Hand-over after the visit to a maker of network switches.

They need a hot-pluggable SFP+ optical transceiver for 10 Gbit/s Ethernet over multimode fibre, 200,000 a year. Technicians swap it from the front of a running switch, in packed rows, without tools.

Fixed by its neighbours (SFF-8432, SFF-8431, IEC 61754-20):
- Cage 14 x 8.95 mm inside. The module's section in it is 13.55 x 8.55 mm, 47.5 mm from stop to rear, and open underneath for the last 10.4 mm, 11.9 mm wide, for the host's connector.
- Outside the cage: at most 14 mm wide and about 10 mm long. When ready for use, at most 2.1 mm above the section and 1.9 mm below it.
- The cage holds the module by a spring tongue with a hole, on the underside. The holding edge lies 2.5 mm behind the stop. Whatever enters the hole fits within 2.65 x 2.6 mm and is 0.40 to 0.75 mm high. The tongue takes about 7 N to lift.
- Card edge 9.2 x 1.0 mm, 20 contacts at 0.8 mm pitch, 2.25 mm above the underside, 3.2 mm inside the rear.
- Two LC plugs 6.25 mm apart, in guides 4.65 to 4.75 mm square. The ferrule stops 9.9 mm behind the plug's catch.

Targets:
- 300 m of fibre at 850 nm and 10.3125 Gbit/s; laser class 1.
- Holds against a 90 N pull. Goes in under 18 N and, once released, comes out under 12.5 N.
- Released by one finger with less than 10 N, and not while a fibre is plugged in.
- Sprung electrical contact with the cage on all four sides near its mouth, 4 to 9 N a side, at most 14.55 mm across when free. Circuit ground stays apart from the housing.
- 3.3 V, at most 1.2 W. Case at 0 to 70 °C, with about 1.5 m/s of air over the cage.
- At most 25 g.

# The design

**What the cage, the plugs and the finger ask**

Three loads size the metalwork: 90 N on the latch, 12.5 N on whatever pulls the module out, and the 7 N tongue that a finger must lift. The tightest fit with a neighbour is the plug guide, whose whole band is 0.1 mm. Positions below are measured from the stop face.

**Splitting the housing without splitting the ports**

1. The housing is a deep body and a shallow cover on the latch side. The alternative is two equal halves that meet at the fibre axis. That split runs through both plug guides, and castings that locate with 0.1 mm of play a side could shift by the guide's entire band. So the guides of both LC plugs lie in the body alone. They are 4.69 mm square at the bottom and open at 0.1 degree to 4.73 mm at the mouth.

2. Both castings are zinc, nickel plated. Beside a port, 7.0 - 5.47 = 1.53 mm is left to the 14 mm limit, for a wall, a gap and the side of a handle. The handle takes 0.8 mm, and the wall is left with about 0.5 mm. Hot-chamber zinc fills that; aluminium die casting generally wants more.

**Letting go of a 7 N tongue with one finger**

3. The latch post is fixed, and the tongue is lifted off it. The alternative is a post that sinks into the module. It needs an opening of about 2 x 2 mm in the cover, right over the optics' shield, and a pivot that carries 90 N. A cast post needs neither. It is 1.8 mm wide at the front, 1.8 mm long and 0.65 mm high. Its root is 2.8 mm², so 90 N gives 32 MPa of shear.

4. A slider with two ramped prongs lifts the tongue, one prong on each side of the post. The ramps rise at 42 degrees, so 0.65 mm of lift takes 0.65 / tan 42° = 0.72 mm of travel. The ramps end 0.82 mm above the housing's face, higher than the post. The tips start 0.12 mm below that face, so that they slip under the tongue.

5. A wire bail drives the slider. A plain pull tab loses: the tongue asks 7 x tan 42° = 6.3 N and the return spring 5 N, so the finger could feel up to 11.3 N before friction, over the 10 N limit. The bail's grip is 10 mm from the axle and its crank 1.5 mm long, which brings 11.3 N down to 1.7 N. The release parts are sized for 12 N, which is too little: at 0.1 friction the ramps ask 7 x tan 47.7° = 7.7 N, or 12.7 N with the spring. Their strength is to be worked out again for that. The crank leans 28 degrees forward at rest and swings 95 degrees. It moves 1.5 x (sin 28° + sin 67°) = 2.08 mm, and the slider about 2.05 mm.

6. The bail is 0.8 mm stainless spring wire. Closed, it lies round the nose with its grip on the label side; opening, the grip swings across the front of the ports, where a plug is in its way. The grip is TPU. It clicks past a bump on the body that squeezes it by nearly 0.5 mm.

7. The return spring is 0.32 mm wire, 2.2 mm across, with 8 active coils. It gives about 1 N at rest and 5 N at full stroke. Its ten coils are solid at about 3.5 mm, and the stroke leaves 3.95 mm.

**Carrying 90 N from the post to the body**

8. The pull drives the cover rearward. Two M1.6 screws at the nose hold it with 45 N each, about 40 MPa in a 1.2 mm core. The nose plate is only 0.65 mm thick and lies farther out than the line of pull, so a slab and ribs under it bring it to 1.6 mm on the way to the screws; at the screws it stays 0.65 mm. At the rear, two toes with 20 degree wedge faces sit under the body's skirts; the pull tightens them.

**Closing the shield**

9. A stainless collar of 0.15 mm strip lies in a recess round both castings. It has three fingers on each flank, four on the label face and two beside the post. Free, they measure 14.4 mm across, so the cage bends each side finger by 0.2 mm. Two claws hook the collar's ends into the cover.

10. The cover laps the seam inside the body's walls. Five crush ribs a side, 6 mm apart, bite 0.04 mm into the walls, so the seam makes contact at short intervals.

11. The optical barrels are plastic and pass through the shield. A conductive foam gasket fills the section round them, its rim squeezed by a quarter.

**Holding optics, board and heat**

12. Half-round saddles in both castings, bored 3.62 mm, hold the 3.6 mm necks before and behind the flange. Flexible tails join the optics to the board, so that the board's position doesn't load them.

13. The board rests on ledges of the body and is held down by rails of the cover, which touch only its bare margins. That keeps circuit ground off the housing. Two keys in its edge notches, with 0.1 mm of play, set the card edge.

14. The driver chip, 0.45 W, faces the body across 1.55 mm. A 2.0 mm silicone pad is squeezed into that gap. With a filler grade of 3 W/(m K), 1.55 mm over 4 x 4 mm is 32 K/W, or about 15 K.

**Making 200,000 a year**

- Body: hot-chamber die casting. One slide cores the LC bays; two more form the sides and the undercut skirts. Screw holes are cored.
- Cover and slider: die cast in two halves, with every rib along the pull and no undercuts.
- Bail: one wire on a CNC bender, with straights between the bends.
- Grip: moulded over the bail's hooked ends.
- Spring: coiled with closed ends.
- Collar: progressive stamping, bend radii of at least four thicknesses.
- Board: four-layer FR-4, with a bevelled card edge.
- Pad, gasket, label: cut on rule dies, with rounded corners.
- Bought: thread-forming screws M1.6 x 2.5, driver chip, transmitter and receiver units with LC barrels.

**Assembly, mostly from the latch side**

1. Lay the body on its label face and put in the thermal pad.
2. Solder the chip and both optical tails to the board, slip the gasket on the barrels, and lower all this straight into the body.
3. Lay in the bail, swung open, and shut it, then lay in the slider and its spring. Wipe the prongs and post with dry lubricant.
4. Hook in the cover's toes, swing it down, press it home along its length, and drive both screws.
5. Spread the collar and snap it on from the label side.
6. Program and test the module, then stick on the label.

**Check against the brief**

- Section, length and rear opening: met, at 13.55 x 8.55 mm, 47.5 mm and 11.95 mm.
- Nose width: met, 13.9 mm over the bail, and 13.95 mm over all with the bail pushed to one side.
- Nose length: missed by 0.4 mm, at 10.4 mm. The crank's window ends at 9.9 mm and needs a wall in front. Before release, ask the switch maker whether 10.4 mm still counts as about 10; if not, the axle and slider must move back, and the return spring's room has to be worked out again. The model doesn't have this move.
- Nose height: met with the bail shut, at 1.89 mm above and 1.85 mm below, over the cover. The crank stands 1.77 mm below, and the axle's 0.1 mm of play can take it to 1.87 mm; the slider's 0.075 mm can take its head from 1.75 to 1.825 mm. This play sets the depth of the axle: 0.1 mm farther out, with the head as much taller, the crank could reach 1.97 mm and the head 1.925 mm, past the limit by 0.07 and 0.025 mm. While the bail swings, the crank briefly stands about 1.95 mm below. Bent wire strays too, so the crank's 0.03 mm to spare is to be measured on the first modules.
- Latch post: met, 2.5 mm behind the stop and 0.65 mm high.
- Card edge: met, at 9.2 x 1.0 mm, 2.25 mm above the underside and 3.2 mm inside the rear; the 20 contacts, and their stagger for hot plugging, belong to the board's copper layout and are to be checked there.
- Plug guides: met as drawn, with only 0.02 mm to spare at the mouth; to be gauged on plated castings. The ferrule stop is 9.9 mm behind the catch.
- 90 N retention: shear is low in the post and screws, but the nose plate's bending at the screws is still to be worked out; then to be tested in a cage.
- Insertion and extraction: to be tested. The fingers' estimated 23 N in total, at 0.2 friction, drag 4.6 N; the tongue and the connector's contacts add to it. Whether the open bail and its grip bear 12.5 N isn't shown yet; calculate the wire, then pull samples.
- Finger force: 1.7 N plus friction and the grip's click; to be tested.
- No release with a fibre in: to be tested with real plugs, since the bail moves some way before it meets them.
- Contact force: estimated at 5 N on each flank, 4.5 N on the latch face and 8.5 N on the label face with the module centred. That is close to both limits, and the cage lets the module shift by about 0.2 mm, as much as the fingers bend. Pushed fully to one side, it leaves the fingers there with about twice their force and the opposite ones with almost none, which no change of width cures. Ask the switch maker whether 4 to 9 N is meant for a centred module; if not, softer fingers that bend farther are needed, and more than 14.55 mm for their free size. To be tested.
- Free size over the fingers: met, 14.4 mm.
- Ground kept apart: the castings touch the board only at its bare margins; to be tested electrically.
- Power: estimated at 0.8 W, 0.57 W for the chip and optics and the rest for a controller and small parts that aren't drawn; the maximum is to be tested hot.
- Case temperature, 300 m reach and laser class: to be tested.
- Mass: met, 22 g.

Three weak spots stay open: walls of about 0.5 mm beside the ports, to be proven in casting trials; release faces that rely on dry lubricant, whose wear needs a cycling test; and a housing that isn't sealed. Only the optical cans are; ask the switch maker whether that is enough.

design.py (build123d, millimetres) builds the pieces and their assembly, and ends with product, the parts list, where each made piece names the folder of its shop programs. Its other words: bodies: what moves as one, the first standing still; joins: how the copies of a body hold; joints: a tree, each at 0 in the pose drawn; holds_by: the pair that keeps a setting, or hand, or load; flexible: thin and springy; stops: copies that meet at the end of a range; followers: pushed along until they touch; springs: their two ends; order: each copy with the way it comes from, and how far; show: about six seconds of the product at work; stands: false if it is held, hung or bolted down; mounted: what a wall, door or bench holds; bends: pressed aside as the other moves; part_of: the larger machine; in_place: wound, tied or threaded where it sits; yearly: how many are made in a year; spec: the ratings, loads, sizes and flows of such a product; turn: leaves its place by turning; tools: tool points with their payload.

FILE: design.py
"""10GBASE-SR SFP+ transceiver, label down, resting on its grip. In the housing y = 0 is the stop face and z = 0 the label face."""
from math import cos, radians, sin, tan

from build123d import *


# Envelope: SFF-8432, whose 2.65 x 2.6 is the room that the latch post may take
WIDTH, HEIGHT, REAR = 13.55, 8.55, -47.5
OPENING_Y, INSIDE_W = -37.1, 11.95
POST_Y, POST_L, POST_H, POST_W, POST_TIP_W, POST_FLAT, POST_DRAFT = -2.5, 1.8, 0.65, 1.8, 1.3, 0.7, 3
EDGE_R, INSIDE_R, DRAFT = 0.3, 0.4, 0.6
PLAY = 0.1  # a side, in the fits of the castings

# Rear of the housing
SHOULDER_Z, SKIRT_Y, SKIRT_END, SKIRT_CHAMFER = 3.1, -35.9, -47.2, 1.5
WELL_W, WELL_Y, WELL_Z, WELL_R = 10.4, -46.5, 1.0, 1.0
LIP_Z, LIP_CHAMFER, FOOT_Z, PILLAR_Z = 7.4, 0.5, 6.5, 6.3
SEAM_Z, ROOF_T, BULKHEAD_T, ROOM_W = 7.7, 1.5, 1.0, 12.0

# Seam: the screws draw the cover's wedge toes under the skirts, and crush ribs on its lap bite into the walls
TOE_L, TOE_T, TOE_SLOPE, TOE_BITE, TOE_GAP = 1.0, 0.7, 20, 0.02, 0.2
LAP_Z, CRUSH, CRUSH_R, CRUSH_TIP_R = 6.9, 0.04, 0.35, 0.25
CRUSH_Y, CRUSH_PITCH, CRUSH_RIBS = -20.0, 6.0, 5  # a fifth of the wavelength apart
TOE_Y, TOE_Z, HEEL_Y = SKIRT_Y - TOE_L, SEAM_Z - TOE_L * tan(radians(TOE_SLOPE)), SKIRT_Y + TOE_T / tan(radians(TOE_SLOPE))

# Nose
NOSE_W, NOSE_TOP, NOSE_Z, NOSE_SEAM_Z, STEP_T, STOP_DRAFT = 13.7, -0.2, 10.4, 9.75, 0.75, 3
NOSE_Y, CHEEK_Y, FACE_Y, BROW_Y = 10.4, 8.2, 9.7, 8.4
FRONT_W, TAB_W, TAB_Z, APRON_Z, BROW_Z, SILL = 12.0, 10.6, 7.8, 6.0, 1.0, 0.25
CORNER_R, NOSE_EDGE_R, KEEL_W, BUMP_W = 0.6, 0.2, 0.3, 0.9
BRACE_W, BRACE_Z, SLAB_W, SLAB_Y = 7.3, 8.8, 11.8, 4.6
BUMP_R = 0.7  # squeezes the grip by 0.45, more than wire and casting stray

# Two LC receptacles: IEC 61754-20, whose band of 4.65 to 4.75 leaves little draft
PORT_X, PORT, PORT_R, PORT_DRAFT, AXIS_Z = 6.25 / 2, 4.69, 0.25, 0.1, 4.75
RIB_GAP, RIB_T, RIB_DRAFT, LIP_GAP = 3.45, 0.6, 0.4, 2.65
EAR_Z = 0.4  # the catch lips are 0.6 thick, so that they fill
CATCH_Y, CATCH_WINDOW_L, EAR_END_Y = 7.2, 2.4, 0.8
BAY_END_Y, FERRULE_STOP_Y = CATCH_Y - 8.75, CATCH_Y - 9.9  # a plug's nose is 8.6 long, and needs room to click
BARREL_D, BARREL_TIP_Y, FERRULE_D = 2.9, 1.3, 1.25
FLOOR_Z, RIB_Z = AXIS_Z + PORT / 2, AXIS_Z - PORT / 2 - RIB_T

# Optical units: both castings grip them in saddles before and behind the flange, beside which lies the gasket
SADDLE_D, SADDLE_T, SADDLE_LEAD, CAP_W, CAP_T = 3.62, 1.1, 0.2, 11.2, 0.75
GASKET_W, GASKET_H, GASKET_T, GASKET_R = 12.7, 6.7, 1.0, 0.5  # body and cover squeeze its rim by a quarter
FLANGE_D, FLANGE_T, NECK_D, NECK_L, CAN_D, HEADER_D, HEADER_T, HEADER_Y = 5.4, 0.7, 3.6, 1.2, 4.8, 5.3, 1.0, -9.0
FLEX_W, FLEX_T, FLEX_R, FLEX_LOOP, FLEX_END_Y = 4.2, 0.15, 0.6, 2.2, -13.0
WALL_Y = BAY_END_Y - SADDLE_T
NECK_Y = WALL_Y - GASKET_T - FLANGE_T

# Card edge: SFF-8431 and SFF-8071, which keep the circuit's ground apart from the housing
CARD_W, CARD_T, CARD_Y, CARD_Z, CARD_BEVEL = 9.2, 1.0, REAR + 3.2, HEIGHT - 2.25, 0.3
BOARD_W, BOARD_Y, BOARD_SHOULDER_Y = 11.5, -11.2, -32.0
NOTCH_Y, NOTCH_L, NOTCH_DEPTH, NOTCH_R, KEY_LEAD = -27.0, 2.4, 0.8, 0.5, 0.3
LEDGE_W, LEDGE_Y, BARE_W, SILL_RELIEF = 0.7, -13.6, 0.9, 0.4  # the board is gripped by its bare margins only
CHIP, CHIP_T, CHIP_Y = 4.0, 0.9, -21.0
PAD, PAD_T, PAD_R, PAD_RIM, PEDESTAL, PEDESTAL_Z = 4.5, 2.0, 0.5, 0.5, 6.5, 2.85

# Bail of spring wire, whose corners are nearly as tight as its wrap test, and the grip
WIRE, BEND_R, LEG_X, LEG_L, ARM_L, KINK = 0.8, 0.9, 6.55, 6.4, 3.8, 30
AXLE_Y, AXLE_Z = CHEEK_Y + WIRE / 2, 8.6
CRANK, CRANK_LEAN, CRANK_FLANK = 1.5, 28, 60
SWING = 95  # the axle's play adds up to 5 under a finger
GROOVE_W, GROOVE_Y, GROOVE_Z = WIRE + 2 * PLAY, AXLE_Y - PLAY / 2, AXLE_Z - (WIRE + PLAY) / 2  # the spring keeps the axle on the groove's front wall
WIRE_GAP, HOOK_L, HOOK = 0.8, 1.2, 40  # the wire's ends are hooked into the grip
BAR_Y, BAR_Z = -ARM_L * sin(radians(KINK)), -LEG_L - ARM_L * cos(radians(KINK))
GRIP_L, GRIP_W, GRIP_T = 8.0, 2.4, 1.6

# Slider with two ramps: the ramp release of SFF-8432, at the flat end of its 45 +-3 degrees
STROKE = CRANK * (sin(radians(CRANK_LEAN)) + sin(radians(SWING - CRANK_LEAN)))
CHANNEL_W, CHANNEL_Z, SLOT_Y, RECESS_Y, RECESS_RAMP = 4.4, 8.25, -1.2, -3.3, 0.7
SLIDER_H, PRONG_GAP, PRONG_TIP, PRONG_R, RAMP, RAMP_Y, WEB_Z = 1.35, 2.4, 0.1, 0.15, 42, -0.85, 9.1
RAMP_H, CROWN = 1.05, 15  # above the ramp the prongs slope on, so that the cage's tongue helps them back
HEAD_W, HEAD_L, HEAD_Y, HEAD_Z, BEAK_W = 3.6, 0.65, 8.05, 10.3, 0.8
BEAK_Y = AXLE_Y + CRANK * sin(radians(CRANK_LEAN)) - WIRE / 2 - 0.03  # the beak's corners bear on the crank's arch
WINDOW_W, WINDOW_Y, WINDOW_END_Y = 4.1, 9.9, 5.1
STOP_W, STOP_Y, TUNNEL_W, TUNNEL_H = 0.8, 7.0, 1.1, 0.65  # the crank's stop and the slider's tunnel over it
SPRING_D, SPRING_WIRE, SPRING_L, SEAT_Y, SEAT_T = 2.2, 0.32, 6.0, 0.85, 0.7
SLIDER_Z, SPRING_Z = (CHANNEL_Z + NOSE_SEAM_Z - SLIDER_H) / 2, NOSE_SEAM_Z - PLAY - SPRING_D / 2
PRONG_Y = RAMP_Y - (HEIGHT - SLIDER_Z - PRONG_TIP) / tan(radians(RAMP))

# Screws
SCREW_X, SCREW_Y, SCREW_HEAD_D = 5.25, 6.5, 2.4
SCREW_D, SCREW_L, SCREW_PITCH, SCREW_RIM, PILOT_D, PILOT_DEPTH = 1.6, 2.5, 0.35, 0.15, 1.45, 2.15

# EMI collar, the lugs that stand in its corner windows, and the claws that lock its ends in the cover
STRIP = 0.15
COLLAR_R, COLLAR_RECESS, COLLAR_Y, COLLAR_GAP = 4 * STRIP, STRIP + PLAY / 4, -8.4, 6.6
LUG_X, LUG_W, LUG_Y, LUG_L, LUG_GAP, CORNER_CUT = 5.45, 1.4, -5.9, 1.4, 0.1, 1.0
CLAW_Y, CLAW_L, CLAW_H, CLAW_BEND, CLAW_RELIEF = -6.2, 1.8, 0.45, 60, 0.2
CLAW_BOSS_W, CLAW_BOSS_L, CLAW_BOSS_Z = 2.8, 3.2, 7.3
FINGER_Y, FINGER_ROOT, FINGER_L, FINGER_TIP, FINGER_RISE, FINGER_FALL, FINGER_R = -3.4, 0.4, 2.45, 0.4, 11.3, 20, 0.8
FINGER_W, FINGER_SLOT, FINGERS = 2.5, 0.5, 4
SIDE_FINGER_W, SIDE_FINGERS, FINGER_ROOM = 1.9, 3, 0.2  # the recess deepens by this room under the fingers' tips
COLLAR_W, COLLAR_H = WIDTH - 2 * COLLAR_RECESS, HEIGHT - 2 * COLLAR_RECESS
CLAW_FLAT = (CLAW_H - COLLAR_R * (1 - cos(radians(CLAW_BEND)))) / sin(radians(CLAW_BEND))
CLAW_X = COLLAR_GAP / 2 + CLAW_FLAT * cos(radians(CLAW_BEND)) + (COLLAR_R + STRIP) * sin(radians(CLAW_BEND))  # where its bend begins

LABEL_W, LABEL_L, LABEL_Y, LABEL_T, LABEL_R, LABEL_MARGIN, LABEL_RECESS = 10.8, 36.0, -27.6, 0.1, 0.8, 0.3, 0.15

CUT, HANGING = Mode.SUBTRACT, (Align.CENTER, Align.CENTER, Align.MAX)


def span(middle, length):
    return middle - length / 2, middle + length / 2


def row(count, pitch):
    return [(k - (count - 1) / 2) * pitch for k in range(count)]


def pad(width, ys, zs, x=0, r=0, draft=0, root=0, mode=Mode.ADD):
    """A rectangle sketched at zs[0] and extruded to zs[1], its lowest edges rounded by root; one each side if x is given."""
    with BuildPart() as feature:
        with BuildSketch(Plane.XY.offset(zs[0])):
            with Locations(*[(at, sum(ys) / 2) for at in {x, -x}]):
                RectangleRounded(width, abs(ys[1] - ys[0]), r) if r else Rectangle(width, abs(ys[1] - ys[0]))
        extrude(amount=zs[1] - zs[0], taper=draft)
        if root:
            fillet(feature.edges().group_by(Axis.Z)[0], root)
    add(feature.part, mode=mode)


def across(width, points, x=0, mode=Mode.ADD):
    """A side profile of (y, z) points extruded across the module; one each side if x is given."""
    with BuildSketch(*[Plane.YZ.offset(at - width / 2) for at in {x, -x}]) as side:
        Polygon(*points, align=None)
    extrude(side.sketch, width, dir=(1, 0, 0), mode=mode)


def bore(diameter, ys, z, xs):
    """Round cuts along the module."""
    with Locations(*[Location((x, sum(ys) / 2, z), (90, 0, 0)) for x in xs]):
        Cylinder(diameter / 2, ys[1] - ys[0], mode=CUT)


def collar_seat(face_z, inward):
    """The recess round both castings in which the collar lies, deeper toward the fingers' tips, and the two lugs on one face."""
    ys = COLLAR_Y - 2 * PLAY, 0
    with BuildPart() as recess:
        pad(WIDTH + 1, ys, span(HEIGHT / 2, HEIGHT + 1))
        for y, room in (ys[0], 0), (FINGER_Y, 0), (0, FINGER_ROOM):
            with BuildSketch(Plane.XZ.offset(-y)):
                with Locations((0, HEIGHT / 2)):
                    RectangleRounded(COLLAR_W - 2 * room, COLLAR_H - 2 * room, COLLAR_R)
        loft(ruled=True, mode=CUT)
        pad(COLLAR_GAP - 4 * PLAY, ys, span(HEIGHT, 2), mode=CUT)
    add(recess.part, mode=CUT)
    pad(LUG_W, span(LUG_Y, LUG_L), (face_z + inward * COLLAR_R, face_z), x=LUG_X, r=0.2)


def bay_cores():
    """The room of both LC plugs: square bay, gap between the ribs, channel of the latch ears."""
    with BuildPart() as cores:
        for width, zs, ys, r, draft in ((PORT, span(AXIS_Z, PORT), (BAY_END_Y, NOSE_Y), PORT_R, -PORT_DRAFT),
                                        (RIB_GAP, (RIB_Z - PLAY, AXIS_Z), (BAY_END_Y, NOSE_Y), 0, -RIB_DRAFT),
                                        (PORT, (EAR_Z, RIB_Z), (NOSE_Y, EAR_END_Y), 0, RIB_DRAFT)):
            with BuildSketch(Plane.XZ.offset(-ys[0])):
                with Locations(*[(x, sum(zs) / 2) for x in (-PORT_X, PORT_X)]):
                    RectangleRounded(width, zs[1] - zs[0], r) if r else Rectangle(width, zs[1] - zs[0])
            extrude(amount=ys[0] - ys[1], taper=draft)
    return cores.part


def braces(room=0, mode=Mode.ADD):
    """Slab and ribs under the cover's nose, which carry the pull on the latch post to the screws; with room, their pocket."""
    for width, end_y in (SLAB_W, SLAB_Y), (BRACE_W, GROOVE_Y):
        pad(width + 2 * room, (STEP_T - PLAY, end_y + room), (NOSE_SEAM_Z, BRACE_Z - room), draft=2, mode=mode)


def make_body():
    hook_y, hook_z, notch_y = TOE_Y - TOE_GAP, TOE_Z - TOE_GAP * tan(radians(TOE_SLOPE)), HEEL_Y + TOE_GAP
    ledge_z, bulkhead_y, kink_z = CARD_Z - CARD_T, OPENING_Y + BULKHEAD_T, AXLE_Z - LEG_L + 0.3
    saddle_y, gasket_z, key_z = NECK_Y - SADDLE_T, 2 * AXIS_Z - SEAM_Z, CARD_Z - PLAY - KEY_LEAD
    crank_slope = radians(90 - SWING + CRANK_LEAN)
    stop_z = AXLE_Z - WIRE / 2 / cos(crank_slope) + (AXLE_Y - STOP_Y) * tan(crank_slope)
    with BuildPart() as body:
        # channel with its rear skirts, which hook over the cover's toes, and the nose
        across(WIDTH, [(REAR, 0), (0, 0), (0, SEAM_Z), (notch_y, SEAM_Z), (hook_y, hook_z - TOE_T - TOE_GAP), (hook_y, hook_z),
                       (SKIRT_Y, SEAM_Z), (SKIRT_Y, HEIGHT), (SKIRT_END + SKIRT_CHAMFER, HEIGHT), (SKIRT_END + PLAY, HEIGHT - SKIRT_CHAMFER),
                       (SKIRT_END, SHOULDER_Z), (REAR, SHOULDER_Z)])
        across(NOSE_W, [(0, NOSE_TOP), (BROW_Y, NOSE_TOP), (BROW_Y, BROW_Z), (FACE_Y, RIB_Z), (FACE_Y, APRON_Z), (NOSE_Y - SILL, FLOOR_Z),
                        (NOSE_Y, FLOOR_Z + SILL), (NOSE_Y, NOSE_SEAM_Z), (STEP_T + 2 * PLAY, NOSE_SEAM_Z), (STEP_T + 2 * PLAY, SEAM_Z), (0, SEAM_Z)])
        fillet([e for e in body.edges().filter_by(Axis.Y) if e.center().Z < PLAY and abs(e.center().X) > WIDTH / 2 - PLAY], EDGE_R)
        collar_seat(0, 1)
        pad(LABEL_W + 2 * LABEL_MARGIN, span(LABEL_Y, LABEL_L + 2 * LABEL_MARGIN), (0, LABEL_RECESS), r=LABEL_R + LABEL_MARGIN, mode=CUT)
        # room for the host's connector
        pad(INSIDE_W, (REAR - 2, OPENING_Y), (SHOULDER_Z, HEIGHT), r=INSIDE_R, draft=-DRAFT, mode=CUT)
        pad(WELL_W, (WELL_Y, OPENING_Y - PLAY), (WELL_Z, SHOULDER_Z), r=WELL_R, draft=-2, root=INSIDE_R, mode=CUT)
        # rooms of the optics, under the board and over its ledges; bulkhead; keys in the board's notches; seat of the thermal pad
        pad(ROOM_W, (LEDGE_Y, WALL_Y), (SEAM_Z, ROOF_T), r=INSIDE_R + 0.1, draft=DRAFT, root=INSIDE_R, mode=CUT)
        pad(INSIDE_W - 2 * LEDGE_W, (bulkhead_y + PLAY, HEADER_Y), (ROOF_T, ledge_z), r=WELL_R, draft=-1.5, root=INSIDE_R, mode=CUT)
        pad(ROOM_W, (bulkhead_y, HEADER_Y), (SEAM_Z, ledge_z), r=INSIDE_R, draft=DRAFT, mode=CUT)
        pad(INSIDE_W + 2 * PLAY, (OPENING_Y - 1, notch_y), (PILLAR_Z, HEIGHT), mode=CUT)
        pad(CARD_W + 4 * PLAY, (OPENING_Y - 1, bulkhead_y + 1), (ledge_z - SILL_RELIEF, HEIGHT), draft=-1, mode=CUT)
        for z, draft in (ROOF_T, -1), (key_z + KEY_LEAD, 45):
            pad(2 * LEDGE_W, span(NOTCH_Y, NOTCH_L - 2 * PLAY), (key_z, z), x=BOARD_W / 2 - NOTCH_DEPTH + PLAY + LEDGE_W, r=NOTCH_R, draft=draft)
        pad(PEDESTAL, span(CHIP_Y, PEDESTAL), (ROOF_T, PEDESTAL_Z + PAD_RIM), r=WELL_R, draft=3)
        pad(PAD + 3 * PLAY, span(CHIP_Y, PAD + 3 * PLAY), (PEDESTAL_Z, PEDESTAL_Z + PAD_RIM), r=PAD_R, draft=-3, mode=CUT)
        # saddles of the optics with the groove of flange and gasket between them, and slots through which the barrels drop in
        pad(ROOM_W, (NECK_Y, WALL_Y), (SEAM_Z, gasket_z), draft=DRAFT, mode=CUT)
        across(ROOM_W, [(saddle_y, ROOF_T), (saddle_y + PLAY / 2, AXIS_Z - SADDLE_LEAD), (saddle_y + SADDLE_LEAD, AXIS_Z), (NECK_Y - SADDLE_LEAD, AXIS_Z),
                        (NECK_Y - PLAY / 4, AXIS_Z - SADDLE_LEAD), (NECK_Y, gasket_z), (BAY_END_Y, gasket_z), (BAY_END_Y, ROOF_T)])
        pad(CAP_W + 2 * PLAY, (NECK_Y, BAY_END_Y), (AXIS_Z, SEAM_Z), draft=-DRAFT, mode=CUT)
        bore(SADDLE_D, (HEADER_Y, BAY_END_Y), AXIS_Z, (-PORT_X, PORT_X))
        pad(BARREL_D + PLAY, (WALL_Y, BARREL_TIP_Y + PLAY), (AXIS_Z, NOSE_Z), x=PORT_X, draft=-1, mode=CUT)
        # LC bays, and the windows whose front edges catch the plugs' latches
        add(bay_cores(), mode=CUT)
        pad(PORT - PLAY, (CATCH_Y - CATCH_WINDOW_L, CATCH_Y), (NOSE_TOP, EAR_Z + PLAY), x=PORT_X, mode=CUT)
        pad(LIP_GAP, (CATCH_Y, BROW_Y), (NOSE_TOP, EAR_Z + PLAY), x=PORT_X, mode=CUT)
        pad(KEEL_W, (FACE_Y, NOSE_Y - SILL), (APRON_Z, FLOOR_Z))
        # bump behind which the grip clicks, reliefs for the bail's legs, groove of its axle, pocket of its crank
        with Locations(Location((0, BROW_Y - BUMP_R, NOSE_TOP), (0, 90, 0))):
            Cylinder(BUMP_R, BUMP_W)
        across(2, [(GROOVE_Y - GROOVE_W / 2, GROOVE_Z), (CHEEK_Y, kink_z), (CHEEK_Y - (kink_z - NOSE_TOP) * tan(radians(KINK)), NOSE_TOP),
                   (NOSE_Y, NOSE_TOP), (NOSE_Y, GROOVE_Z)], x=FRONT_W / 2 + 1, mode=CUT)
        pad(2, (CHEEK_Y, NOSE_Y), (TAB_Z, NOSE_Z), x=TAB_W / 2 + 1, mode=CUT)
        pad(NOSE_W, span(GROOVE_Y, GROOVE_W), (GROOVE_Z, NOSE_Z), mode=CUT)
        across(WINDOW_W, [(AXLE_Y, GROOVE_Z), (AXLE_Y + WIRE, GROOVE_Z), (WINDOW_Y - PLAY, NOSE_SEAM_Z), (AXLE_Y, NOSE_SEAM_Z)], mode=CUT)
        # channel of the slider, trough and seat of its spring, stop of the crank, cored holes of the screws
        braces(1.5 * PLAY, CUT)
        pad(CHANNEL_W, (0, AXLE_Y), (CHANNEL_Z, NOSE_Z), mode=CUT)
        pad(2 * PORT_X - BARREL_D - 3 * PLAY, (SLOT_Y + 2 * PLAY, STEP_T + 2 * PLAY), (SEAM_Z, CHANNEL_Z))
        bore(SPRING_D + PLAY, (SEAT_Y, STOP_Y), SPRING_Z - PLAY / 2, [0])
        pad(PRONG_GAP - 3 * PLAY, (SEAT_Y - SEAT_T, SEAT_Y), (CHANNEL_Z, WEB_Z - PLAY))
        across(STOP_W, [(STOP_Y, GROOVE_Z), (STOP_Y + (stop_z - GROOVE_Z) / tan(crank_slope), GROOVE_Z), (STOP_Y, stop_z)])
        with Locations((-SCREW_X, SCREW_Y, NOSE_SEAM_Z), (SCREW_X, SCREW_Y, NOSE_SEAM_Z)):
            Cone(PILOT_D / 2 - 0.04, PILOT_D / 2, PILOT_DEPTH, align=HANGING, mode=CUT)
            Cone(PILOT_D / 2 - PLAY / 2, SCREW_D / 2 + PLAY / 2, 0.2, align=HANGING, mode=CUT)
    return body.part

def make_cover():
    stop_top = (NOSE_Z - HEIGHT) * tan(radians(STOP_DRAFT))
    inner_w, way_w, plate_y, cap_z = INSIDE_W - 2 * PLAY, CHANNEL_W + 2 * PLAY, SKIRT_Y + TOE_GAP, AXLE_Z + WIRE / 2 + PLAY
    foot_w, rail_x = (inner_w - CARD_W) / 2 - 2 * PLAY, (inner_w - LEDGE_W) / 2
    claw_z = HEIGHT - COLLAR_RECESS - CLAW_H - PLAY / 2
    with BuildPart() as cover:
        # plate, and the raised nose whose rear face stops on the cage
        pad(WIDTH, (plate_y, 0), (SEAM_Z, HEIGHT))
        fillet(cover.edges().filter_by(Axis.Y).group_by(Axis.Z)[-1], EDGE_R)
        across(NOSE_W, [(0, SEAM_Z), (STEP_T, SEAM_Z), (STEP_T, NOSE_Z), (stop_top, NOSE_Z), (0, HEIGHT)])
        pad(NOSE_W, (STEP_T - CORNER_R, CHEEK_Y), (NOSE_SEAM_Z, NOSE_Z), r=CORNER_R)
        pad(TAB_W, (STEP_T, NOSE_Y), (NOSE_SEAM_Z, NOSE_Z), r=INSIDE_R)
        fillet(cover.edges().group_by(Axis.Z)[-1], NOSE_EDGE_R)
        collar_seat(HEIGHT, -1)
        braces()
        # rear lip, its feet beside the card, and the toes
        across(inner_w, [(OPENING_Y, LIP_Z), (OPENING_Y + STEP_T, LIP_Z), (OPENING_Y + BULKHEAD_T, SEAM_Z), (HEEL_Y, SEAM_Z), (HEEL_Y, HEIGHT),
                         (OPENING_Y + LIP_CHAMFER, HEIGHT), (OPENING_Y, HEIGHT - LIP_CHAMFER)])
        pad(foot_w, (OPENING_Y, BOARD_SHOULDER_Y + 1), (SEAM_Z, FOOT_Z), x=(inner_w - foot_w) / 2, draft=1)
        across(1, [(TOE_Y, TOE_Z + TOE_BITE), (plate_y, SEAM_Z + TOE_GAP * tan(radians(TOE_SLOPE)) + TOE_BITE), (HEEL_Y, SEAM_Z), (TOE_Y, TOE_Z - TOE_T)],
               x=WIDTH / 2 - 0.5)
        # rails that hold the board on its ledges and lap the seam, with their crush ribs
        pad(LEDGE_W, (BOARD_SHOULDER_Y, LEDGE_Y), (SEAM_Z, CARD_Z), x=rail_x, draft=1)
        pad(LEDGE_W, (LEDGE_Y - 1, NECK_Y - CAP_T / 2), (SEAM_Z, LAP_Z), x=rail_x, draft=1)
        with Locations(*[(x, CRUSH_Y + y, SEAM_Z) for x in span(0, ROOM_W + 2 * (CRUSH - CRUSH_R)) for y in row(CRUSH_RIBS, CRUSH_PITCH)]):
            Cone(CRUSH_TIP_R, CRUSH_R, SEAM_Z - LAP_Z, align=HANGING)
        # caps of the saddles, with room ahead to swing in, and plugs that fill the barrels' slots
        for y in NECK_Y - SADDLE_T + PLAY / 2, WALL_Y + PLAY / 2:
            pad(CAP_W, (y, y + CAP_T), (SEAM_Z, AXIS_Z + PLAY), draft=DRAFT)
        bore(SADDLE_D, (HEADER_Y, BAY_END_Y), AXIS_Z, (-PORT_X, PORT_X))
        pad(BARREL_D - PLAY, (WALL_Y + CAP_T / 2, STEP_T), (SEAM_Z, FLOOR_Z + PLAY), x=PORT_X, draft=1)
        # pockets of the collar's claws
        pad(CLAW_BOSS_W, (CLAW_Y - CLAW_BOSS_L / 2, NECK_Y - CAP_T), (SEAM_Z, CLAW_BOSS_Z), x=COLLAR_GAP / 2 + STRIP, draft=3)
        with BuildSketch(Plane.XZ.offset(-CLAW_Y)):
            with Locations((CLAW_X, claw_z)):
                Rectangle(CLAW_X - COLLAR_GAP / 2 + 2 * PLAY, HEIGHT - claw_z, align=(Align.MAX, Align.MIN))
            with Locations((CLAW_X, HEIGHT - COLLAR_RECESS - COLLAR_R)):
                Circle(COLLAR_R, mode=CUT)
            mirror(about=Plane.YZ)
        extrude(amount=CLAW_L / 2 + CLAW_RELIEF, both=True, mode=CUT)
        # way of the slider with a web between its prongs and a lead-in, latch post
        pad(way_w, (SLOT_Y, NOSE_Y), (FLOOR_Z, WEB_Z), mode=CUT)
        pad(way_w, (STEP_T, NOSE_Y), (WEB_Z, NOSE_SEAM_Z), mode=CUT)
        pad((way_w - PRONG_GAP) / 2 + 1.5 * PLAY, (SLOT_Y, STEP_T), (WEB_Z, NOSE_SEAM_Z), x=(way_w + PRONG_GAP - 3 * PLAY) / 4, mode=CUT)
        across(way_w, [(SLOT_Y, CHANNEL_Z - 2 * PLAY), (SLOT_Y - 4 * PLAY, CHANNEL_Z), (RECESS_Y, CHANNEL_Z), (RECESS_Y - RECESS_RAMP, HEIGHT), (SLOT_Y, HEIGHT)],
               mode=CUT)
        with BuildSketch(Plane.XY.offset(CHANNEL_Z)):
            Polygon((POST_W / 2, POST_Y), (-POST_W / 2, POST_Y), (-POST_TIP_W / 2, POST_Y - POST_L), (POST_TIP_W / 2, POST_Y - POST_L), align=None)
        extrude(amount=HEIGHT + POST_H - CHANNEL_Z)
        across(POST_W, [(POST_Y - POST_FLAT, HEIGHT + POST_H), (POST_Y - POST_L, HEIGHT + POST_H), (POST_Y - POST_L, HEIGHT)], mode=CUT)
        across(POST_W, [(POST_Y, HEIGHT), (POST_Y, HEIGHT + POST_H), (POST_Y - POST_H * tan(radians(POST_DRAFT)), HEIGHT + POST_H)], mode=CUT)
        # window of the crank, caps of the axle, screw seats
        pad(WINDOW_W, (WINDOW_END_Y, WINDOW_Y), (NOSE_SEAM_Z, NOSE_Z), draft=-1, mode=CUT)
        pad((TAB_W - WINDOW_W) / 2, span(GROOVE_Y, WIRE), (NOSE_SEAM_Z, cap_z), x=(TAB_W + WINDOW_W) / 4, draft=3)
        pad(TAB_W, span(GROOVE_Y, GROOVE_W), (CHANNEL_Z, cap_z), mode=CUT)
        with Locations(*[(x, SCREW_Y, NOSE_Z - SCREW_RIM + PLAY / 2) for x in (-SCREW_X, SCREW_X)]):
            CounterSinkHole(SCREW_D / 2 + PLAY, (SCREW_HEAD_D + PLAY) / 2, NOSE_Z - NOSE_SEAM_Z, 90)
    return cover.part


def make_slider():
    """Drawn at rest, with z = 0 on the face that runs in the channel."""
    knee_y = PRONG_Y + (RAMP_H - PRONG_TIP) / tan(radians(RAMP))
    with BuildPart() as slider:
        pad(CHANNEL_W - 2 * PLAY, (PRONG_Y, HEAD_Y), (0, SLIDER_H), draft=1)
        pad(PRONG_GAP, (PRONG_Y - 1, SEAT_Y + SPRING_L), (0, SLIDER_H), draft=-1, mode=CUT)
        across(CHANNEL_W, [(PRONG_Y, PRONG_TIP), (knee_y, RAMP_H), (knee_y + (SLIDER_H - RAMP_H) / tan(radians(CROWN)), SLIDER_H), (PRONG_Y, SLIDER_H)], mode=CUT)
        fillet([e for e in slider.edges() if e.center().Z > RAMP_H / 2 and e.center().Y < SEAT_Y and abs((e % 0).X) < 0.5], PRONG_R)
        pad(HEAD_W, (HEAD_Y - HEAD_L, HEAD_Y - PLAY / 2), (SLIDER_H, HEAD_Z - SLIDER_Z), r=0.2, draft=2)
        pad(BEAK_W, (HEAD_Y - HEAD_L / 2, BEAK_Y), (0, HEAD_Z - SLIDER_Z))
        pad(TUNNEL_W, (SEAT_Y, BEAK_Y + 1), (0, TUNNEL_H), draft=3, mode=CUT)
    return slider.part


def bail_corners():
    """Corners of the wire from the middle of the grip round to it again, about the axle."""
    apex = CRANK + BEND_R * (1 / cos(radians(CRANK_FLANK)) - 1)
    half = [(WIRE_GAP / 2, BAR_Y - HOOK_L * sin(radians(HOOK)), BAR_Z), (WIRE_GAP / 2 + HOOK_L * cos(radians(HOOK)), BAR_Y, BAR_Z),
            (LEG_X, BAR_Y, BAR_Z), (LEG_X, 0, -LEG_L), (LEG_X, 0, 0), (apex / tan(radians(CRANK_FLANK)), 0, 0)]
    return [*half, (0, apex * sin(radians(CRANK_LEAN)), apex * cos(radians(CRANK_LEAN))), *[(-x, y, z) for x, y, z in reversed(half)]]


def make_bail():
    with BuildPart() as bail:
        with BuildLine() as path:
            FilletPolyline(*bail_corners(), radius=BEND_R)
        with BuildSketch(Plane(path.wire() @ 0, z_dir=path.wire() % 0)):
            Circle(WIRE / 2)
        sweep(path=path.wire())
    return bail.part


def make_grip():
    """About the bail's top bar, whose two hooked ends it joins."""
    wire = Pos(0, -BAR_Y, -BAR_Z) * make_bail()
    with BuildPart() as grip:
        with BuildSketch(Plane.YZ):
            with Locations(((GRIP_T - GRIP_W) / 2, 0)):
                SlotOverall(GRIP_W, GRIP_T)
        extrude(amount=GRIP_L / 2, both=True)
        fillet(grip.faces().filter_by(Axis.X).edges(), 0.15)
        add(wire, mode=CUT)
    return grip.part


def collar_finger(width):
    """One spring finger, standing on z = 0 of the band's inner face."""
    rise, fall = radians(FINGER_RISE), radians(FINGER_FALL)
    root_y = FINGER_Y + FINGER_ROOT
    crest_y, crest_z = root_y + FINGER_L * cos(rise), STRIP / 2 + FINGER_L * sin(rise)
    with BuildPart() as finger:
        with BuildSketch(Plane.YZ):
            with BuildLine():
                FilletPolyline((FINGER_Y, STRIP / 2), (root_y, STRIP / 2), (crest_y, crest_z),
                               (crest_y + FINGER_TIP * cos(fall), crest_z - FINGER_TIP * sin(fall)), radius=FINGER_R + STRIP / 2)
            trace(line_width=STRIP)
        extrude(amount=width / 2, both=True)
    return finger.part


def make_collar():
    """About the middle of the housing's section. An open band, which is sprung over the housing until its claws drop into the cover."""
    finger, side_finger = collar_finger(FINGER_W), collar_finger(SIDE_FINGER_W)
    pitch, side_pitch = FINGER_W + FINGER_SLOT, SIDE_FINGER_W + FINGER_SLOT
    root_x, flap_z = CLAW_X + CLAW_RELIEF, (COLLAR_H + STRIP) / 2
    with BuildPart() as collar:
        with BuildSketch(Plane.XZ.offset(-FINGER_Y)):
            RectangleRounded(COLLAR_W + 2 * STRIP, COLLAR_H + 2 * STRIP, COLLAR_R + STRIP)
            RectangleRounded(COLLAR_W, COLLAR_H, COLLAR_R, mode=CUT)
            with Locations((0, COLLAR_H / 2)):
                Rectangle(COLLAR_GAP, 1, mode=CUT)
        extrude(amount=FINGER_Y - COLLAR_Y)
        with Locations(*[(x, LUG_Y, z) for x in span(0, WIDTH) for z in span(0, COLLAR_H)]):
            Box(WIDTH - 2 * (LUG_X - LUG_W / 2 - LUG_GAP), LUG_L + 2 * LUG_GAP, 2 * CORNER_CUT, mode=CUT)
        with Locations(*[Location((x, 0, -COLLAR_H / 2), (0, 180, 0)) for x in row(FINGERS, pitch)],
                       *[(x, 0, COLLAR_H / 2) for x in span(0, COLLAR_GAP + FINGER_W)]):
            add(finger)
        with Locations(*[Location((side * COLLAR_W / 2, 0, z), (0, side * 90, 0)) for side in (-1, 1) for z in row(SIDE_FINGERS, side_pitch)]):
            add(side_finger)
        with Locations(*[(x, FINGER_Y, -flap_z) for x in row(FINGERS - 1, pitch)],
                       *[Location((x, FINGER_Y, z), (0, 90, 0)) for x in span(0, COLLAR_W) for z in row(SIDE_FINGERS - 1, side_pitch)]):
            Cylinder(FINGER_SLOT / 2, 1, mode=CUT)
        pad(2 * root_x, span(CLAW_Y, CLAW_L + 2 * CLAW_RELIEF), span(flap_z, 1), mode=CUT)
        with BuildSketch(Plane.XZ.offset(-CLAW_Y)):
            with BuildLine():
                Line((root_x, flap_z), (CLAW_X, flap_z))
                bend = JernArc((CLAW_X, flap_z), (-1, 0), COLLAR_R + STRIP / 2, CLAW_BEND)
                PolarLine(bend @ 1, CLAW_FLAT, direction=bend % 1)
            trace(line_width=STRIP)
            mirror(about=Plane.YZ)
        extrude(amount=CLAW_L / 2, both=True)
    return collar.part


def board_outline():
    with BuildSketch() as plan:
        edge, root, (near, far) = BOARD_W / 2, BOARD_W / 2 - NOTCH_DEPTH, span(NOTCH_Y, NOTCH_L)
        Polygon((0, CARD_Y), (CARD_W / 2, CARD_Y), (CARD_W / 2, BOARD_SHOULDER_Y), (edge, BOARD_SHOULDER_Y), (edge, near), (root, near),
                (root, far), (edge, far), (edge, BOARD_Y), (0, BOARD_Y), align=None)
        fillet([v for v in plan.vertices() if 0 < v.X < edge - PLAY and v.Y > CARD_Y + PLAY], NOTCH_R)
        mirror(about=Plane.YZ)
    return plan.sketch


def make_board():
    with BuildPart() as board:
        extrude(board_outline(), CARD_T, dir=(0, 0, 1))
        chamfer(board.edges().filter_by(Axis.X).group_by(Axis.Y)[0], CARD_BEVEL)
    return board.part


def make_optical_unit():
    """LC barrel, TO-46 can and flex tail, about the optical axis."""
    steps = [(HEADER_D, HEADER_Y, HEADER_Y + HEADER_T), (CAN_D, HEADER_Y + HEADER_T, NECK_Y - NECK_L), (NECK_D, NECK_Y - NECK_L, NECK_Y),
             (FLANGE_D, NECK_Y, NECK_Y + FLANGE_T), (NECK_D, NECK_Y + FLANGE_T, BAY_END_Y - PLAY), (BARREL_D, BAY_END_Y - PLAY, BARREL_TIP_Y),
             (FERRULE_D, BARREL_TIP_Y, FERRULE_STOP_Y)]
    back, loop, tail_z = HEADER_Y - FLEX_T / 2, HEADER_Y - 2.5 * FLEX_R, CARD_Z - CARD_T - AXIS_Z - FLEX_T / 2
    with BuildPart() as unit:
        with BuildSketch():
            Polygon((0, HEADER_Y), *[(d / 2, y) for d, *ys in steps for y in ys], (0, FERRULE_STOP_Y), align=None)
        revolve(axis=Axis.Y)
        chamfer(unit.edges().filter_by(GeomType.CIRCLE).group_by(Axis.Y)[-1], 0.25)
        with BuildSketch(Plane.YZ):
            with BuildLine():
                FilletPolyline((back, 1.5), (back, -FLEX_LOOP), (loop, -FLEX_LOOP), (loop, tail_z), (FLEX_END_Y, tail_z), radius=FLEX_R)
            trace(line_width=FLEX_T)
        extrude(amount=FLEX_W / 2, both=True)
    return unit.part


def make_gasket():
    with BuildPart() as gasket:
        with BuildSketch():
            RectangleRounded(GASKET_W, GASKET_H, GASKET_R)
            with Locations((-PORT_X, 0), (PORT_X, 0)):
                Circle(NECK_D / 2, mode=CUT)
        extrude(amount=GASKET_T)
    return gasket.part


def make_chip():
    with BuildPart() as chip:
        pad(CHIP, span(0, CHIP), (0, CHIP_T))
    return chip.part


def make_thermal_pad():
    with BuildPart() as sheet:
        pad(PAD, span(0, PAD), (0, PAD_T), r=PAD_R)
    return sheet.part


def make_label():
    with BuildPart() as label:
        pad(LABEL_W, span(0, LABEL_L), (0, LABEL_T), r=LABEL_R)
    return label.part


def make_spring():
    with BuildPart() as spring:
        with BuildSketch():
            Circle(SPRING_D / 2)
            Circle(SPRING_D / 2 - SPRING_WIRE, mode=CUT)
        extrude(amount=SPRING_L)
    return spring.part


def make_screw():
    """Countersunk, cross recess; z = 0 is the top of the head."""
    with BuildPart() as screw:
        with BuildSketch(Plane.XZ):
            Polygon((0, 0), (0, -SCREW_L), (SCREW_D / 2, -SCREW_L), (SCREW_D / 2, (SCREW_D - SCREW_HEAD_D) / 2 - SCREW_RIM),
                    (SCREW_HEAD_D / 2, -SCREW_RIM), (SCREW_HEAD_D / 2, 0), align=None)
        revolve()
        fillet(screw.edges().filter_by(GeomType.CIRCLE).group_by(Axis.Z)[-1], SCREW_RIM - PLAY / 2)
        with BuildSketch(Plane.XZ, Plane.YZ):
            Polygon((-0.75, 0), (-0.25, -0.7), (0.25, -0.7), (0.75, 0), align=None)
        extrude(amount=0.18, both=True, mode=CUT)
    return screw.part


LIFT = GRIP_T / 2 - AXLE_Z - BAR_Z


def at(x=0, y=0, z=0, turn=(0, 0, 0)):
    """A place in the housing, which rests on the bail's grip."""
    return Location((x, y, z + LIFT), turn)


if __name__ == "__main__":
    screw = make_screw()
    assembly = Compound(children=[
        at() * make_body(),  # Body-1
        at() * make_cover(),  # Cover-1
        *[at(x, SCREW_Y, NOSE_Z) * screw for x in (-SCREW_X, SCREW_X)],  # Screw
        at(0, AXLE_Y, AXLE_Z) * make_bail(),  # Bail-1
        at(0, AXLE_Y + BAR_Y, AXLE_Z + BAR_Z) * make_grip(),  # Grip-1
        at(z=SLIDER_Z) * make_slider(),  # Latch slider-1
        at(0, SEAT_Y, SPRING_Z, (-90, 0, 0)) * make_spring(),  # Return spring-1
        at(z=HEIGHT / 2) * make_collar(),  # EMI spring collar-1
        at(z=CARD_Z, turn=(0, 180, 0)) * make_board(),  # Circuit board-1
        at(0, CHIP_Y, CARD_Z - CARD_T - CHIP_T) * make_chip(),  # Driver chip-1
        at(0, CHIP_Y, PEDESTAL_Z) * make_thermal_pad(),  # Thermal pad-1
        at(-PORT_X, 0, AXIS_Z) * make_optical_unit(),  # TOSA-1
        at(PORT_X, 0, AXIS_Z) * make_optical_unit(),  # ROSA-1
        at(0, WALL_Y, AXIS_Z, (90, 0, 0)) * make_gasket(),  # EMI gasket-1
        at(0, LABEL_Y, LABEL_RECESS - LABEL_T) * make_label(),  # Label-1
    ])

AXLE = [0, AXLE_Y, AXLE_Z + LIFT]
product = {
    "name": "10GBASE-SR SFP+ optical transceiver",
    "yearly": 200000,
    "part_of": "network switch",
    "stands": False,
    "mounted": ["Body-1"],  # the host's cage holds it, by the collar and the cover's post too

    "pieces": {
        "Body": {"folder": "body", "material": "zinc", "finish": "nickel"},  # all three castings are ZnAl4Cu1 with copper under the nickel
        "Cover": {"folder": "cover", "material": "zinc", "finish": "nickel"},
        "Latch slider": {"folder": "slider", "material": "zinc", "finish": "nickel"},
        "Bail": {"folder": "bail", "material": "stainless spring steel 301", "finish": "stainless steel"},
        "Grip": {"folder": "grip", "material": "TPU", "finish": "#d3dfbc plastic"},  # moulded on the bail; 90 Shore A
        "Return spring": {"folder": "spring", "material": "stainless spring steel 301", "finish": "stainless steel"},
        "EMI spring collar": {"folder": "collar", "material": "stainless spring steel 301", "finish": "stainless steel", "flexible": True},
        "Circuit board": {"folder": "board", "material": "FR4", "finish": "green"},
        "Thermal pad": {"folder": "thermal_pad", "material": "silicone", "finish": "grey rubber"},
        "EMI gasket": {"folder": "gasket", "material": "foam", "finish": "dark grey rubber"},
        "Label": {"folder": "label", "material": "PET", "finish": "white plastic"},  # with its adhesive
        "Screw": {"bought": "thread-forming screw M1.6x2.5, cross recess, small flat head 2.4 x 0.55 (JCIS 10-70 type 1)", "material": "steel", "finish": "nickel", "grams": 0.05,
                  "threads": [{"male": True, "d": SCREW_D, "pitch": -SCREW_PITCH, "from": [0, 0, -0.6], "to": [0, 0, -SCREW_L]}]},
        "Driver chip": {"bought": "10 Gb/s VCSEL driver and limiting amplifier chip, QFN-24, 3.3 V 0.45 W", "material": "epoxy", "finish": "black plastic", "grams": 0.05},
        # PEI is the material of the two barrels; the cans are metal and the tails polyimide
        "TOSA": {"bought": "LC TOSA with flex tail, 850 nm VCSEL 10 Gb/s, 0.02 W", "material": "PEI", "finish": "black plastic", "grams": 0.5},
        "ROSA": {"bought": "LC ROSA with flex tail, PIN diode and amplifier 10 Gb/s, 3.3 V 0.1 W", "material": "PEI", "finish": "#6b5a45 plastic", "grams": 0.5},
    },

    "bodies": {"housing": ["Body-1"], "bail": ["Bail-1", "Grip-1"], "slider": ["Latch slider-1"]},
    "joins": [["Grip-1", "Bail-1", "overmould"], ["Label-1", "Body-1", "glue"], ["EMI spring collar-1", "Cover-1", "snap"],
              *[[part, "Circuit board-1", "solder"] for part in ("Driver chip-1", "TOSA-1", "ROSA-1")]],
    "joints": [
        {"name": "bail", "type": "hinge", "on": "housing", "moves": "bail", "at": AXLE, "axis": [1, 0, 0], "range": [0, SWING], "holds_by": ["Grip-1", "Body-1"]},
        {"name": "release", "type": "slide", "on": "housing", "moves": "slider", "at": [0, 0, SPRING_Z + LIFT], "axis": [0, -1, 0], "range": [0, STROKE]}],
    "followers": [{"joint": "release", "between": ["Latch slider-1", "Bail-1"], "toward": -1}],
    "stops": [{"joint": "bail", "at": angle, "between": ["Bail-1", "Body-1"]} for angle in (0, SWING)],
    "bends": [["Grip-1", "Body-1"]],  # at the bump the bail's top bar springs as well as the grip
    "springs": [{"copy": "Return spring-1", "from": ["housing", [0, SEAT_Y, SPRING_Z + LIFT]], "to": ["slider", [0, SEAT_Y + SPRING_L, SPRING_Z + LIFT]]}],
    "order": [
        {"put": ["Body-1"]},
        {"put": ["Thermal pad-1"], "from": [0, 0, 1], "travel": 10},
        {"group": "electronics", "steps": [
            {"put": ["Circuit board-1"]},
            {"put": ["Driver chip-1", "TOSA-1", "ROSA-1"], "from": [0, 0, -1], "travel": 10},
            {"put": ["EMI gasket-1"], "from": [0, 1, 0], "travel": 8}]},
        {"put": ["@electronics"], "from": [0, 0, 1], "travel": 12},
        {"group": "handle", "steps": [{"put": ["Bail-1"]}, {"put": ["Grip-1"], "in_place": "poured"}]},  # injection moulded on the wire
        {"put": ["@handle"], "turn": {"at": AXLE, "axis": [1, 0, 0], "angle": SWING}, "from": [0, 0, 1], "travel": 8},
        {"put": ["Latch slider-1"], "path": [[0, -1, 0], [0, 0, 8]]},  # its prongs and the post get a wipe of dry lubricant
        {"put": ["Return spring-1"], "from": [0, 0, 1], "travel": 6},
        # hooked in, swung down and pressed home along its length
        {"put": ["Cover-1"], "turn": {"at": [0, SKIRT_Y, SEAM_Z + LIFT], "axis": [1, 0, 0], "angle": 7}, "path": [[0, TOE_L, SEAM_Z - TOE_Z + PLAY / 2], [0, 0, 10]]},
        {"put": ["Screw-1", "Screw-2"], "from": [0, 0, 1], "travel": 6},
        {"put": ["EMI spring collar-1"], "from": [0, 0, -1], "travel": 14},  # with its sides spread
        {"put": ["Label-1"], "from": [0, 0, -1], "travel": 5}],
    "show": [{"move": {"bail": SWING}, "seconds": 2}, {"move": {"bail": 0}, "seconds": 1}, {"move": {"bail": SWING}, "seconds": 2}, {"move": {"bail": 0}, "seconds": 1}],
    "spec": {"mates": [["Body-1", "SFP module"], ["Body-1", "LC adapter"]],
             "swap": {"pull": [0, 1, 0], "grip": "Grip-1", "release": "bail", "tools": False},
             "work": [{"drive": "bail", "by": "finger", "out": "release", "travel": 2.05, "newtons": 12}],  # lifts a cage's tongue of 7 N
             "loads": [{"on": "Cover-1", "newtons": 90, "way": [0, -1, 0], "at": [0, POST_Y, HEIGHT + POST_H / 2 + LIFT]},
                       {"on": "Grip-1", "newtons": 12.5, "way": [0, 1, 0]}],  # pulled with the bail open
             "size": [57.9, 14.4, 12.4], "grams": 22, "volts": 3.3, "watts": 0.8, "celsius": [0, 70]},
}
